**Product:** a pack of cover glasses, 24 x 55 mm, in a small reclosable box

**Who and why**
- Histology and teaching laboratories use cover glasses one at a time by hand, or load a whole stack into a coverslipping machine.
- Thin glasses cling together, chip and pick up fingerprints. Users want to take one cleanly by its edge.

**Glass**
- At least 50 a pack, 24 x 55 mm within 0.2 mm, to suit coverslipper holders.
- For 26 x 76 mm slides (ISO 8037-1) and objectives corrected for 0.17 mm of cover and mountant together.
- Size and optics to ISO 8255-1.
- Withstands water, ethanol and xylene.

**Pack in use**
- At least 10 mm of each glass is free to grip in a full pack. The whole stack can be lifted out.
- Contents can be seen with the pack shut.
- The cover stays with the pack, moves fully out of the way and stays where it is left.
- The open pack stands on a level bench without tipping back, down to the last glass.
- Opens and shuts with 10 N or less, and stays shut upside down.
- Shut, the glass neither rattles nor touches anything hard, whichever way up, full or part used.
- A 30 N thumb push on the shut pack breaks no glass.
- Used indoors at 10 to 40 °C. The box is only wiped dry.

**Size and mass**
- The shut pack fits a 95 x 55 x 40 mm drawer cell, 40 mm being the height.
- 55 g or less, filled.

**Business**
- 200,000 packs a year.
- Aim: €0.45 a pack for everything except the glass, with tooling paid off in two years.
- Maker: a packer of laboratory consumables. Two people on one shift assemble and fill every pack by hand.

---

## What the brief comes down to

The glass is fragile, about 0.15 mm thick, and has to be gripped by an edge. The box must hold it softly, yet leave much of it bare when open.

Labour is tight. Two packers give about 3,400 hours a year: 3,400 x 3,600 / 200,000 = 61 s a pack. That rules out glue, screws and counting by hand.

Tooling is spread over 400,000 packs, so every €10,000 costs 2.5 cents a pack. Against €0.45, a second mould is worth avoiding.

## How the glasses sit

| Option | At the brief's limits | Result |
|---|---|---|
| Flat stack | Lowest box | A nail must get under a clinging 0.145 mm edge; no 10 mm grip |
| On the short edge | 55 mm tall | Over the 40 mm height |
| A moulded groove for each glass | 50 grooves at 1 mm pitch take 50 mm | Leaves 5 mm of the 55 for walls, hinge and clasp |
| Together on the long edge, in a soft slot | 24 mm tall, 9.1 mm thick | Chosen |

I take 59 glasses. With 0.01 mm of air between sheets, the stack is 59 x 0.155 = 9.1 mm thick. The slot is cut 12.7 mm wide, so the stack leans back about 16 degrees on the slot's rear edge. The spare width lets a user fan the stack and tip one glass up by its corner; the assembly is drawn with one tipped.

The insert holds the lower 11.2 mm. The glass stands 24 x cos 16° = 23.1 mm high, which leaves 11.9 mm above the foam.

## Two halves from one mould

| Option | Why it wins or loses |
|---|---|
| Lift-off lid | Does not stay with the pack |
| Polypropylene box with a folded hinge | Hazier, and the fold springs the lid back |
| Thermoformed clamshell | Cheap, but its fold also springs back |
| Two polystyrene halves that snap together | Clear lid, friction in the hinge, no pin; chosen |

From bench to top, the height is 1.2 floor + 0.25 steel + 3.75 pad + 23.1 glass + 3.5 for the squeezed lid pad + 1.2 ceiling = 33 mm. Split equally, that is 16.5 mm a half. Base and lid can then be one shape, moulded in white and in clear.

Each half is 82 x 37.5 mm with 1 mm walls. Walls and floor of 2 mm would add nearly 12 g and take the pack to about 63 g, over the limit.

## A hinge that holds the lid up

Identical halves need the hinge axis in the rim plane. Each half has a pair of balls near one end of its rear wall and a bored barrel near the other. Turned over, balls meet barrel at both hinges. The axis is 2.9 mm behind the wall, and the lid opens to 180 degrees, where the bench stops it.

- The 3.2 mm balls sink 0.44 mm into the mouths of a 2.2 mm bore.
- The barrel is 5.0 mm long and the gap between the balls is 3.8 mm, so each ball moves aside 0.61 mm during assembly.
- Polystyrene is brittle, so each ball stands on a spring leg, 12 mm free and 1.6 mm thick at the ball. I estimate just under 1% strain while snapping in, to be tested.
- Seated, each ball stays sprung by 0.17 mm, an estimated 1.7 N. Friction at the four is 4 x 0.3 x 1.7 x 1.1 / cos 43.4° = 3.1 N mm. The lid and its pad, about 9 g with their centre some 23 mm from the axis, need 2.0 N mm at the worst angle.

The legs run down to floor level, so the base also stands on their heels. This moves its support rearward at that end.

## A clasp without a slide in the mould

The front wall carries a thumb ledge with a 4 mm post, 3.7 mm off the middle. Two V ribs sit equally far to the other side. Each half's post enters the other's ribs, which centre it.

A 1.3 mm window frees the ledge's end as a spring arm. It also lets the mould reach under the post's head without a slide. The head springs aside about 0.4 mm, then drops behind the ribs. Its underside and the ribs' ends slope at 45 degrees, which draws the rims together; 0.15 mm of spring remains. Pushing the two ledges apart releases it.

## Foam that grips and cushions

All three foam pieces are cut larger than the room, so the walls hold them without glue. The floor pad is 3.75 mm thick and the lid pad 8 mm. Shutting squeezes the two together by 4.5 of 11.75 mm, which holds the stack between soft faces. Dark foam makes the glass edges easier to see.

Under the floor pad, which holds it down, lies a steel weight of 77 x 33 x 0.25 mm. Its 5 g keep the open box from tipping back when few glasses are left.

## Materials and processes at 200,000 packs

| Piece | Material | Process | What it asks of the shape |
|---|---|---|---|
| Base, lid | Polystyrene | Injection moulding, one mould, 400,000 a year; the lid then screen-printed on top | Parting at the rim, 1 degree draft, half that on the legs' front and back, 3 degrees where mould halves slide shut by the legs and post, one side pin for the barrel's bore |
| Insert | Polyurethane foam | Skived, then slot and outline die-cut in one stroke | One thickness, wide webs, rounded corners |
| Floor pad, lid pad | Polyurethane foam | Die-cut with one shared steel-rule die | Same outline, sheet thicknesses |
| Weight | Tinplate, 0.25 mm | Cropped from slit strip | Flat, one thickness, rounded corners |
| Cover glass, 59 | Optical borosilicate glass, index 1.5255 | Scribed and broken from down-drawn sheet | Straight edges, square corners, no holes |

The glass sheet, foam, tinplate and moulding granules are bought in. There are no bought components such as pins, springs or magnets.

I work the count and pack weight at 2.51 g/cm³, the density of an optical borosilicate. At that density 59 glasses weigh one ounce.

## Order at the packing bench

1. Press the lid's hinge parts onto the base's until both hinges snap.
2. Lay the steel weight on the base's floor and press in the floor pad, then the insert.
3. Press the lid pad against the lid's ceiling.
4. Weigh out the glasses, square the stack and lower it into the slot.
5. Shut the lid.

## Check against the brief

Four changes called for below, a thicker lid pad, a longer barrel, a deeper seat for the hinge balls and a stronger root for the clasp's arm, are still missing from the model that follows. All four hold up release.

| Target | Verdict |
|---|---|
| 50 glasses or more | Met: 59, or 53 to the ounce if all are 0.16 mm, the thickest No. 1 |
| 24 x 55 mm within 0.2 mm | Drawn to size; cutting scatter to be tested |
| 26 x 76 mm slide; 0.17 mm optical allowance | Met on size: 0.145 mm leaves 0.025 mm for mountant, and 0.16 mm leaves 0.01 mm |
| ISO 8255-1 optics | Met by an optical borosilicate bought to the standard's index, 1.5255. Grade 3.3, at about 1.47, would miss it |
| Water, ethanol, xylene | Met by the glass; the box resists no solvent |
| 10 mm grip, full pack | Met: 11.9 mm. The last glasses lean further and show less |
| Stack lifts out | Estimated 0.35 N; to be tested |
| Contents visible | Met through the lid's walls, in a 7.3 mm band below the pad; not from above. Thickening the pad leaves under 4.6 mm, and whether the glasses still show there must be checked |
| Cover attached and out of the way | Out of the way: met, opens to 180 degrees. Attached: not shown, as about 8 N rearward unsnaps a hinge and opening by the rim takes 7 N |
| Cover stays where left | 3.1 against 2.0 N mm; to be tested. **Missed** with a fit 0.14 mm loose, which gives about 1.8, too little at the worst angle. The barrel must be about 0.06 mm longer, which leaves 3.1 x 0.13 / 0.17 = 2.4 but strains the legs about 5% more; the first mouldings must show the fit and whether the legs bear it |
| No tipping back | Met by estimate. Without the steel weight, the empty box would stand by 0.5 mm at 118 degrees, and at 150 it would need three glasses, 1.44 g. The weight lies at least as far forward as they do and gives 5 / 1.44 = 3.5 times as much; it is one more piece to pay for and fit |
| 10 N to open and shut | Estimated 4.6 N at the ledge, 7 N by the rim, 3.2 N to shut; to be tested |
| Shut upside down | Clasp holds an estimated 8 N against under 2 N, or more once the lid pad is thickened; to be tested |
| No rattle or hard contact | Met by layout when full; **missed** below about 20 glasses. The last dozen may leave the slot if the shut box is turned over. The last glass leans 48.6 degrees, so the lid pad must be thicker than 33 - 1.2 - 5.2 - 24 x cos 48.6° = 10.7 mm; how much thicker, and the added shutting force, must be tested |
| 30 N thumb push | At least 3 mm of foam between glass and ceiling, against an estimated 0.6 mm sag; to be tested |
| 10 to 40 °C | Not shown: polystyrene softens far above this, but the sprung hinge legs slacken with time, faster when warm. Even with the longer barrel, a loose fit can lose only a sixth of its 2.4 N mm before the lid drops; the loss at 40 °C must be measured and the barrel sized for it |
| 95 x 55 x 40 mm | Met: 82 x 46.3 x 33 mm over hinge and clasp |
| 55 g | Met: 51 g, 5 g of it the steel weight |
| €0.45 without glass | Not costed; served by one mould, no hinge pins, a shared pad die and no glue. The steel weight and the lid's print add to it. 0.45 x 200,000 = €90,000 a year must also pay the two packers; quotes and wages must be summed before release |
| Two packers | 61 s a pack; to be tested |

Other points stay open. A glass left tipped up must be picked out or reseated before the lid shuts, or it may break and cut someone. The lid says so in white print on top, where the pad hides the glasses anyway: "Reseat or remove any raised glass before shutting. It can break and cut." The ink is too thin to draw. Whether users heed it must be tried. A rearward pull of about 8 N unsnaps one hinge, close to the polystyrene's limit. The balls need a deeper seat, and the legs' strain must be worked out again with it. With the box open, 5 N outward on the post can break its arm, whose root must be made stronger and the clasp's forces reworked. The plain rim keeps out dust, not vapour. Slight sink marks are accepted at the ledge's root and the legs' feet.

design.py (build123d, millimetres) builds the pieces and their assembly, and ends with product, the parts list, where each made piece names the folder of its shop programs. Its other words: bodies: what moves as one, the first standing still; joins: how the copies of a body hold; joints: a tree, each at 0 in the pose drawn; after: joints that move first; holds_by: the pair that keeps a setting, or hand, or load; loose: taken away before the rest moves; stops: copies that meet at the end of a range; followers: pushed along until they touch; order: each copy with the way it comes from, and how far; show: about six seconds of the product at work; limbs: a latch, tab or flap that bends as part of its piece; yearly: how many are made in a year; spec: the ratings, loads, sizes and flows of such a product.

FILE: design.py
"""One ounce of 24 x 55 mm cover glasses in a hinged, foam-lined polystyrene box."""
from math import cos, radians, sin, sqrt, tan

from build123d import *


# Cover glass to ISO 8255-1, for slides of 26 x 76
GLASS_L, GLASS_W = 55, 24
GLASS_T, COUNT, AIR = 0.145, 59, 0.01  # middle of thickness No. 1, sheets to the ounce at 2.51 g/cm3, air between two sheets
LEAN = 16  # the stack leans back in its slot
PICKED, TIP, TIP_SHIFT = 42, 17, 7  # one sheet is tipped up: sheets in front of it, its angle, how far its heel has slid

# Shell: base and lid come from one mould, in white and in clear
LENGTH, WIDTH, DEPTH = 82, 37.5, 16.5
WALL, CORNER_R, DRAFT = 1, 1.5, 1
FLOOR = 1.2
SHUT_OFF = 3  # lean of the legs' sides and the post's lip, where the mould's halves slide shut on each other
SPLAY = tan(radians(SHUT_OFF))
FRONT, REAR = -WIDTH / 2, WIDTH / 2
OPEN = 118

# Snap hinges: two balls sit in the mouths of a bored barrel, on an axis in the rim plane
HINGE_X, HINGE_OUT = 26, 2.9  # the right hinge is the left one reversed
HINGE_Y = REAR + HINGE_OUT
BALL_D, BALL_PITCH, BARREL_D = 3.2, 7, 3.8
BORE_D, LEAD_IN = 2.2, 0.2  # a ball sinks 0.44 into the bore
PINCH = 0.17  # a seated ball stays sprung so far, and its friction holds the lid up
BARREL_L = BALL_PITCH - sqrt(BALL_D**2 - BORE_D**2) + 2 * PINCH
TAB_W, TAB_R, GUSSET_H, GUSSET_T, GUSSET_TIP = 3.4, 1.5, 8, 1.1, 0.8  # carry the barrel

# Each ball stands on a spring leg that ends level with the floor and takes up the moulding's scatter
LEG_W, LEG_TIP, LEG_ROOT, LEG_DRAFT = 3.4, 1.6, 3.6, 0.5  # width, thickness at ball and root
LEG_FREE, LEG_STRAIGHT, SLIT_R, HEEL = 12, 8.5, 0.48, 1.5  # free length, its part above the flare, the slit's end, the heel's chamfer
FLARE_END, FLARE_R = 11.3, 4  # below the rim, and the blend into the straight part
LEG_SIDE = LEG_W / 2  # the leg's outer side lies just clear of its ball
FOOT_SIDE = LEG_SIDE - LEG_TIP + FLARE_END * SPLAY + LEG_ROOT
BLOCK_SIDE = FOOT_SIDE + FLARE_END * SPLAY
LEG_X = BALL_PITCH / 2 + LEG_SIDE - LEG_TIP / 2 + LEG_STRAIGHT * SPLAY  # from the hinge's middle to where a leg leaves its flare
LEG_SWING = 3.5  # degrees that a leg bends there as the barrel snaps in; its foot and the wall give the rest

# Clasp: each post stands on a spring arm, and its head snaps behind the other half's pair of V ribs
POST_X, POST_Y = 3.7, FRONT - 2
POST_D, POST_H, POST_R = 4, 5, 1.1
LEDGE_L, LEDGE_ANGLE = 18, 14
LEDGE_T, LEDGE_TAIL = 3, 1.2  # deep along the arm, thinning beyond its root
WINDOW_W, WINDOW_L = 1.3, 4.7  # frees the arm from the wall, and lets the mould reach under the head without a slide
HEAD_Z, SEAT_ANGLE, PRELOAD = 2.6, 45, 0.15  # the head springs 0.4 aside; its sloping underside draws the rims together and stays sprung
RIB_PITCH, RIB_W, RIB_H = 3.1, 3.2, 1.2
RIB_L = HEAD_Z + (WINDOW_W + PRELOAD) / tan(radians(SEAT_ANGLE))

# Tinplate weight under the floor pad: its 5 g keep the open box from tipping back
WEIGHT_L, WEIGHT_W, WEIGHT_T, WEIGHT_R = 77, 33, 0.25, 2

# Open-cell polyurethane foam, cut oversize so that the walls grip it
OVERSIZE, FOAM_R = 0.8, 1.2
FOAM_L, PAD_W = LENGTH - 2 * WALL + OVERSIZE, WIDTH - 2 * WALL + OVERSIZE
INSERT_W = WIDTH - 2 * WALL + OVERSIZE / 2  # squeezed less across, where the slot gives
FLOOR_PAD_T = 3.75
SEAT_Z = FLOOR + WEIGHT_T + FLOOR_PAD_T
INSERT_T = DEPTH - SEAT_Z - 0.1  # skived to just under the rim
LID_PAD_T = 8
SLOT_L, SLOT_W, SLOT_R = GLASS_L + 2, 12.7, 0.5  # squeezed to about 56 x 12.1 in the base, round a stack of 55 x 9.1


def shell_block(inset, depth):
    """The drafted, rounded block of the shell's outside, or of its room."""
    with BuildPart() as block:
        with BuildSketch():
            Rectangle(LENGTH - 2 * inset, WIDTH - 2 * inset)
        extrude(amount=-depth, taper=DRAFT)
        fillet(block.edges() - block.edges().group_by(Axis.Z)[-1], CORNER_R - inset)
    return block.part


def post_notch():
    """The room under the post's head, on the side toward the wall."""
    flat, lean, rise = FRONT - WINDOW_W, HEAD_Z * tan(radians(DRAFT)), 1 / tan(radians(SEAT_ANGLE))
    with BuildPart() as notch:
        with BuildSketch(Plane.YZ.offset(POST_X)):
            Polygon((flat, 0), (FRONT, 0), (FRONT, HEAD_Z + WINDOW_W * rise), (flat + lean, HEAD_Z + lean * rise), align=None)
        extrude(amount=POST_D / 2, both=True)
    return notch.part


def clasp_arm():
    """The thumb ledge with its window and its round-topped post, drafted both ways from the rim plane."""
    r, root, tail = POST_D / 2, POST_X + WINDOW_L, POST_X + LEDGE_L
    with BuildPart() as arm:
        with BuildSketch():
            with BuildLine():
                nose = CenterArc((POST_X, POST_Y), r, 90, 180 + LEDGE_ANGLE)
                Polyline(nose @ 1, (tail, FRONT + WALL / 4), (tail, FRONT + WALL), (POST_X, FRONT + WALL), nose @ 0)
            make_face()
            with Locations((POST_X, FRONT - WINDOW_W / 2)):
                SlotOverall(2 * WINDOW_L, WINDOW_W, mode=Mode.SUBTRACT)
        extrude(amount=LEDGE_T, dir=(0, 0, -1), taper=DRAFT)
        with BuildSketch(Plane.XZ):
            Polygon((root + r, -LEDGE_T), (tail, -LEDGE_T), (tail, -LEDGE_TAIL), align=None)
        extrude(amount=WIDTH, mode=Mode.SUBTRACT)
        with BuildSketch(), Locations((POST_X, POST_Y)):
            Circle(r)
        extrude(amount=POST_H, taper=DRAFT)
        fillet(arm.edges().group_by(Axis.Z)[-1], POST_R)
        add(post_notch(), mode=Mode.SUBTRACT)
        with BuildSketch(Plane.YZ):
            Polygon((FRONT, 0), (FRONT, POST_H), (FRONT - POST_H * SPLAY, POST_H), align=None)
        extrude(amount=root, mode=Mode.SUBTRACT)
    return arm.part


def clasp_ribs():
    """Two V ribs, whose ends slope like the underside of the head."""
    with BuildPart() as ribs:
        with BuildSketch(), Locations((-POST_X, FRONT)), GridLocations(RIB_PITCH, 0, 2, 1):
            Polygon((-RIB_W / 2, 0), (0, -RIB_H), (RIB_W / 2, 0), (0, WALL / 2), align=None)
        extrude(amount=DEPTH / 2, dir=(0, sin(radians(DRAFT)), -cos(radians(DRAFT))))
        split(bisect_by=Plane((0, FRONT, -RIB_L), z_dir=(0, cos(radians(SEAT_ANGLE)), sin(radians(SEAT_ANGLE)))))
    return ribs.part


def leg_block():
    """The drafted block from which the leg of a hinge's right ball is cut; its origin is the ball's centre."""
    inner, knee = LEG_SIDE - LEG_TIP, LEG_FREE + WALL
    with BuildPart() as block:
        with BuildSketch(), Locations((BLOCK_SIDE + WALL, LEG_W / 2)):
            Rectangle(BLOCK_SIDE + WALL, LEG_W / 2 + HINGE_OUT + WALL, align=Align.MAX)
        extrude(amount=-DEPTH, taper=LEG_DRAFT)
        with BuildSketch(Plane.XZ):
            Polygon((inner, 0), (inner + DEPTH * SPLAY, -DEPTH), (FOOT_SIDE - HEEL, -DEPTH),
                    (BLOCK_SIDE - knee * SPLAY, -knee), (BLOCK_SIDE, 0), align=None)
        extrude(amount=2 * HINGE_OUT, both=True, mode=Mode.INTERSECT)
    return block.part


def leg_flare():
    """The room beside the leg's outer side, which flares to the root."""
    far, lean = 2 * FOOT_SIDE, LEG_STRAIGHT * tan(radians(SHUT_OFF + LEG_DRAFT))
    with BuildPart() as room:
        with BuildSketch(Plane.XZ.offset(HINGE_OUT - WALL / 2)) as flare:
            Polygon((LEG_SIDE, 0), (LEG_SIDE + lean, -LEG_STRAIGHT), (FOOT_SIDE, -FLARE_END), (far, -FLARE_END), (far, 0), align=None)
            fillet(flare.vertices().sort_by(Axis.X)[1], FLARE_R)
        extrude(amount=-2 * HINGE_OUT)
    return room.part


def ball_leg():
    """A slit frees the leg from the wall."""
    block, flare, lean = leg_block(), leg_flare(), LEG_FREE * tan(radians(LEG_DRAFT))
    with BuildPart() as leg:
        add(block)
        with BuildSketch(Plane.YZ) as slit:
            Polygon((-HINGE_OUT, 0), (lean - HINGE_OUT, -LEG_FREE), (-lean - LEG_W / 2, -LEG_FREE), (-LEG_W / 2, 0), align=None)
            fillet(slit.vertices().group_by(Axis.Y)[0], SLIT_R)
        extrude(amount=BLOCK_SIDE, mode=Mode.SUBTRACT)
        add(flare, mode=Mode.SUBTRACT)
        Sphere(BALL_D / 2, rotation=(0, 90, 0))
    return leg.part


def barrel():
    """The bored barrel on its tab and gusset; its origin is the middle of the bore."""
    with BuildPart() as knuckle:
        with BuildSketch() as tab:
            Rectangle(TAB_W, HINGE_OUT, align=(Align.CENTER, Align.MAX))
            with Locations((0, -HINGE_OUT - WALL / 2)):
                Rectangle(BALL_PITCH, WALL)
            fillet(tab.vertices().group_by(Axis.Y)[1].sort_by(Axis.X)[1:3], TAB_R)
        extrude(amount=WALL, dir=(0, 0, -1), taper=DRAFT)
        for z, thick, long in ((0, GUSSET_T, HINGE_OUT + WALL + BORE_D / 2), (-GUSSET_H, GUSSET_TIP, WALL / 2)):
            with BuildSketch(Plane.XY.offset(z)), Locations((0, -HINGE_OUT - WALL)):
                Rectangle(thick, long, align=(Align.CENTER, Align.MIN))
        loft(ruled=True)
        Cylinder(BARREL_D / 2, BARREL_L, rotation=(0, 90, 0))
        chamfer(knuckle.edges().filter_by(lambda e: e.length > 3 * BARREL_D), LEAD_IN)
        Cylinder(BORE_D / 2, BARREL_L, rotation=(0, 90, 0), mode=Mode.SUBTRACT)
    return knuckle.part


def make_shell():
    """Half of the box, open side up, with its origin in the middle of the rim plane."""
    outside, room = shell_block(0, DEPTH), shell_block(WALL, DEPTH - FLOOR)
    arm, ribs, knuckle = clasp_arm(), clasp_ribs(), barrel()
    leg = Pos(BALL_PITCH / 2, 0) * ball_leg()
    legs = [leg, mirror(leg, Plane.YZ)]
    with BuildPart() as shell:
        add([outside, arm, ribs])
        with Locations((-HINGE_X, HINGE_Y)):
            add(legs)
        with Locations((HINGE_X, HINGE_Y)):
            add(knuckle)
        add(room, mode=Mode.SUBTRACT)
    return shell.part


def foam_blank(width, thickness, slotted=False):
    with BuildPart() as foam:
        with BuildSketch():
            RectangleRounded(FOAM_L, width, FOAM_R)
            if slotted:
                RectangleRounded(SLOT_L, SLOT_W, SLOT_R, mode=Mode.SUBTRACT)
        extrude(amount=thickness)
    return foam.part


def make_weight():
    with BuildPart() as weight:
        with BuildSketch():
            RectangleRounded(WEIGHT_L, WEIGHT_W, WEIGHT_R)
        extrude(amount=WEIGHT_T)
    return weight.part


def make_floor_pad():
    return foam_blank(PAD_W, FLOOR_PAD_T)


def make_insert():
    return foam_blank(INSERT_W, INSERT_T, slotted=True)


def make_lid_pad():
    return foam_blank(PAD_W, LID_PAD_T)


def make_cover_glass():
    """Lying flat, with its origin in the middle of a long edge."""
    with BuildPart() as glass:
        with BuildSketch():
            Rectangle(GLASS_L, GLASS_W, align=(Align.CENTER, Align.MIN))
        extrude(amount=GLASS_T)
    return glass.part


# The lid is the shell turned over and swung open; the sheets stand on the floor pad from the slot's front wall backward
BASE = Pos(0, 0, DEPTH)
LID = Pos(0, HINGE_Y, DEPTH) * Rot(-OPEN, 0, 0) * Pos(0, -HINGE_Y, 0) * Rot(0, 180, 0)
SHEET_PITCH = (GLASS_T + AIR) / cos(radians(LEAN))
SHEETS = [Pos(0, -SLOT_W / 2 + (n + 1) * SHEET_PITCH, SEAT_Z) * Rot(90 - LEAN, 0, 0) for n in range(COUNT)]
TIPPED = SHEETS[PICKED] * Pos(GLASS_L / 2 - TIP_SHIFT, 0) * Rot(0, 0, -TIP) * Pos(-GLASS_L / 2, 0)

if __name__ == "__main__":
    shell, glass = make_shell(), make_cover_glass()
    assembly = Compound(children=[
        BASE * shell,  # Base-1
        Pos(0, 0, FLOOR) * make_weight(),  # Weight-1
        Pos(0, 0, FLOOR + WEIGHT_T) * make_floor_pad(),  # Floor pad-1
        Pos(0, 0, SEAT_Z) * make_insert(),  # Insert-1
        LID * shell,  # Lid-1
        LID * Pos(0, 0, FLOOR - DEPTH) * make_lid_pad(),  # Lid pad-1
        *[(TIPPED if n == PICKED else place) * glass for n, place in enumerate(SHEETS)],  # Cover glass
    ])

GLASSES = [f"Cover glass-{n + 1}" for n in range(COUNT)]
SHEET = GLASSES[PICKED]
STACK = [name for name in GLASSES if name != SHEET]
UP = [0, sin(radians(LEAN)), cos(radians(LEAN))]
SHUT, FLAT = -OPEN, 180 - OPEN
AJAR = SHUT + 14  # the clasp is free and the pad has left the front sheets
STACK_LIFT, SHEET_LIFT = 30, 60
GRIP_IN = 4  # fingers pinch the glass this far from its edges
THUMB = (LID * Pos(POST_X + POST_D, POST_Y, -LEDGE_T / 2)).position
CORNER = (TIPPED * Pos(GRIP_IN - GLASS_L / 2, GLASS_W - GRIP_IN)).position
STACK_TOP = (SHEETS[0] * Pos(0, GLASS_W - GRIP_IN)).position
HALVES = ["Lid-1", "Base-1"]
CHARCOAL = "#454042 foam"

# Each ball's spring leg bends along the hinge and follows the other half's barrel
LEGS = [{"name": f"{half.lower()} {which} leg", "of": f"{half}-1", "range": [0, LEG_SWING],
         "box": [[x - BALL_D, HINGE_Y - BARREL_D / 2, -LEG_STRAIGHT], [x + BALL_D, HINGE_Y + BARREL_D / 2, BALL_D]],
         "at": (place * Pos(x, HINGE_Y, -LEG_STRAIGHT)).position, "axis": Plane(place).y_dir * side}
        for half, place in (("Base", BASE), ("Lid", LID))
        for which, side, x in (("inner", 1, LEG_X - HINGE_X), ("outer", -1, -LEG_X - HINGE_X))]
SEATS = [[leg["name"], half] for leg in LEGS for half in HALVES if half != leg["of"]]

product = {
    "name": "Cover glasses 24 x 55 mm in a hinged box",
    "yearly": 200000,
    "pieces": {
        "Base": {"folder": "shell", "material": "PS", "finish": "white plastic"},
        "Lid": {"folder": "shell", "material": "PS", "finish": "clear"},
        "Weight": {"folder": "weight", "material": "steel", "finish": "#c4c6c8 metal"},
        "Floor pad": {"folder": "floor_pad", "material": "foam", "finish": CHARCOAL},
        "Insert": {"folder": "insert", "material": "foam", "finish": CHARCOAL},
        "Lid pad": {"folder": "lid_pad", "material": "foam", "finish": CHARCOAL},
        "Cover glass": {"folder": "cover_glass", "material": "optical borosilicate glass", "finish": "clear"},
    },
    "bodies": {"base": ["Base-1", "Weight-1", "Floor pad-1", "Insert-1"], "lid": ["Lid-1", "Lid pad-1"], "stack": STACK, "sheet": [SHEET]},
    "joins": [[*HALVES, "snap"], ["Weight-1", "Base-1", "rests"], ["Floor pad-1", "Base-1", "press"], ["Insert-1", "Base-1", "press"], ["Lid pad-1", "Lid-1", "press"],
              # Each sheet stands on the floor pad and leans on the next, the tipped one too, and the last on the insert
              *[[name, behind, "rests"] for name, behind in zip(STACK, STACK[1:])]],
    "joints": [
        # The bench ends the swing at 180 degrees; in the hand it goes on to about 187, where the legs' heels meet the other half
        {"name": "lid", "type": "hinge", "on": "base", "moves": "lid", "at": [0, HINGE_Y, DEPTH], "axis": [-1, 0, 0],
         "range": [SHUT, FLAT], "after": {"sheet": SHEET_LIFT, "stack": 0}, "holds_by": HALVES},
        {"name": "stack", "type": "slide", "on": "base", "moves": "stack", "at": [0, 0, SEAT_Z], "axis": UP,
         "range": [0, STACK_LIFT], "loose": True},
        # Any sheet can be picked, and can also be tipped up or reseated in its own plane
        {"name": "sheet", "type": "slide", "on": "base", "moves": "sheet", "at": TIPPED.position, "axis": UP,
         "range": [0, SHEET_LIFT], "loose": True},
    ],
    "limbs": LEGS,
    "followers": [{"joint": leg, "between": [leg, half], "toward": -1} for leg, half in SEATS],
    "stops": [{"joint": "lid", "at": SHUT, "between": HALVES}],
    "order": [
        {"put": ["Base-1"]},
        {"put": ["Lid-1"], "from": [0, 0, 1], "travel": 10},
        {"put": ["Weight-1"], "from": [0, 0, 1], "travel": 25},
        {"put": ["Floor pad-1"], "from": [0, 0, 1], "travel": 25},
        {"put": ["Insert-1"], "from": [0, 0, 1], "travel": 25},
        {"put": ["Lid pad-1"], "from": [0, -sin(radians(OPEN)), -cos(radians(OPEN))], "travel": 25},
        # The sheets go in together as one squared stack, and the user tips one up
        *[{"put": [name], "from": UP, "travel": STACK_LIFT} for name in reversed(GLASSES)],
    ],
    "show": [{"move": {"sheet": SHEET_LIFT}, "seconds": 1.5}, {"move": {"lid": SHUT}, "seconds": 1.5},
             {"move": {"lid": 0}, "seconds": 1.5}, {"move": {"sheet": 0}, "seconds": 1.5}],
    "spec": {
        "size": [LENGTH, 77, 57.5], "grams": 51,  # with foam of 30 kg/m3
        # Only the glass is wetted, once it lies on its slide; the box bears no solvent
        "wetted": GLASSES, "meets": ["water", "ethanol", "xylene"], "range_c": [10, 40],
        "acts": [
            {"act": "lift", "mate": "bench", "grip": "Base-1", "at": [LENGTH / 2, 0, DEPTH / 2], "by": [],
             "curve": [[0, 0.5], [50, 0.5]], "source": "worked"},
            {"act": "unlatch clasp", "joint": "lid", "from": SHUT, "to": AJAR, "grip": "Lid-1", "at": THUMB, "hold": "Base-1", "by": [HALVES],
             "curve": [[SHUT, 1.5], [SHUT + 0.35, 4.6], [SHUT + 0.6, 0.3], [SHUT + 5, 0.3], [SHUT + 6.5, -0.8], [AJAR, 0.12]], "source": "worked"},
            {"act": "swing lid open", "joint": "lid", "from": AJAR, "to": 0, "grip": "Lid-1", "at": THUMB, "hold": "Base-1", "by": [HALVES, *SEATS],
             "curve": [[AJAR, 0.11], [SHUT / 2, 0.07], [0, 0.04]], "source": "worked"},
            {"act": "thin pick", "joint": "sheet", "from": 0, "to": SHEET_LIFT, "grip": SHEET, "at": CORNER, "hold": "Base-1",
             "by": [[SHEET, GLASSES[PICKED - 1]], [SHEET, GLASSES[PICKED + 1]]],
             "curve": [[0, 0.05], [2, 0.04], [GLASS_W, 0.005], [SHEET_LIFT, 0.005]], "source": "worked"},
            {"act": "lift stack for a coverslipper", "joint": "stack", "from": 0, "to": STACK_LIFT, "grip": GLASSES[0], "at": STACK_TOP, "hold": "Base-1",
             "by": [[GLASSES[-1], "Insert-1"]], "curve": [[0, 0.35], [INSERT_T, 0.3], [INSERT_T + 1, 0.27], [STACK_LIFT, 0.27]], "source": "worked"},
            {"act": "swing lid shut", "joint": "lid", "from": 0, "to": AJAR, "grip": "Lid-1", "at": THUMB, "hold": "Base-1", "by": [HALVES, *SEATS],
             "curve": [[0, 0.12], [SHUT / 2, 0.08], [AJAR, 0.04]], "source": "worked"},
            {"act": "click clasp shut", "joint": "lid", "from": AJAR, "to": SHUT, "grip": "Lid-1", "at": THUMB, "hold": "Base-1",
             "by": [HALVES, ["Lid pad-1", GLASSES[0]]],  # the pad presses on every sheet
             "curve": [[AJAR, 0.04], [SHUT + 6.5, 0.9], [SHUT + 5.5, 3.2], [SHUT + 4, 2.4], [SHUT + 0.4, 2.9], [SHUT + 0.3, -0.8], [SHUT, 0.4]], "source": "worked"},
        ],
    },
}
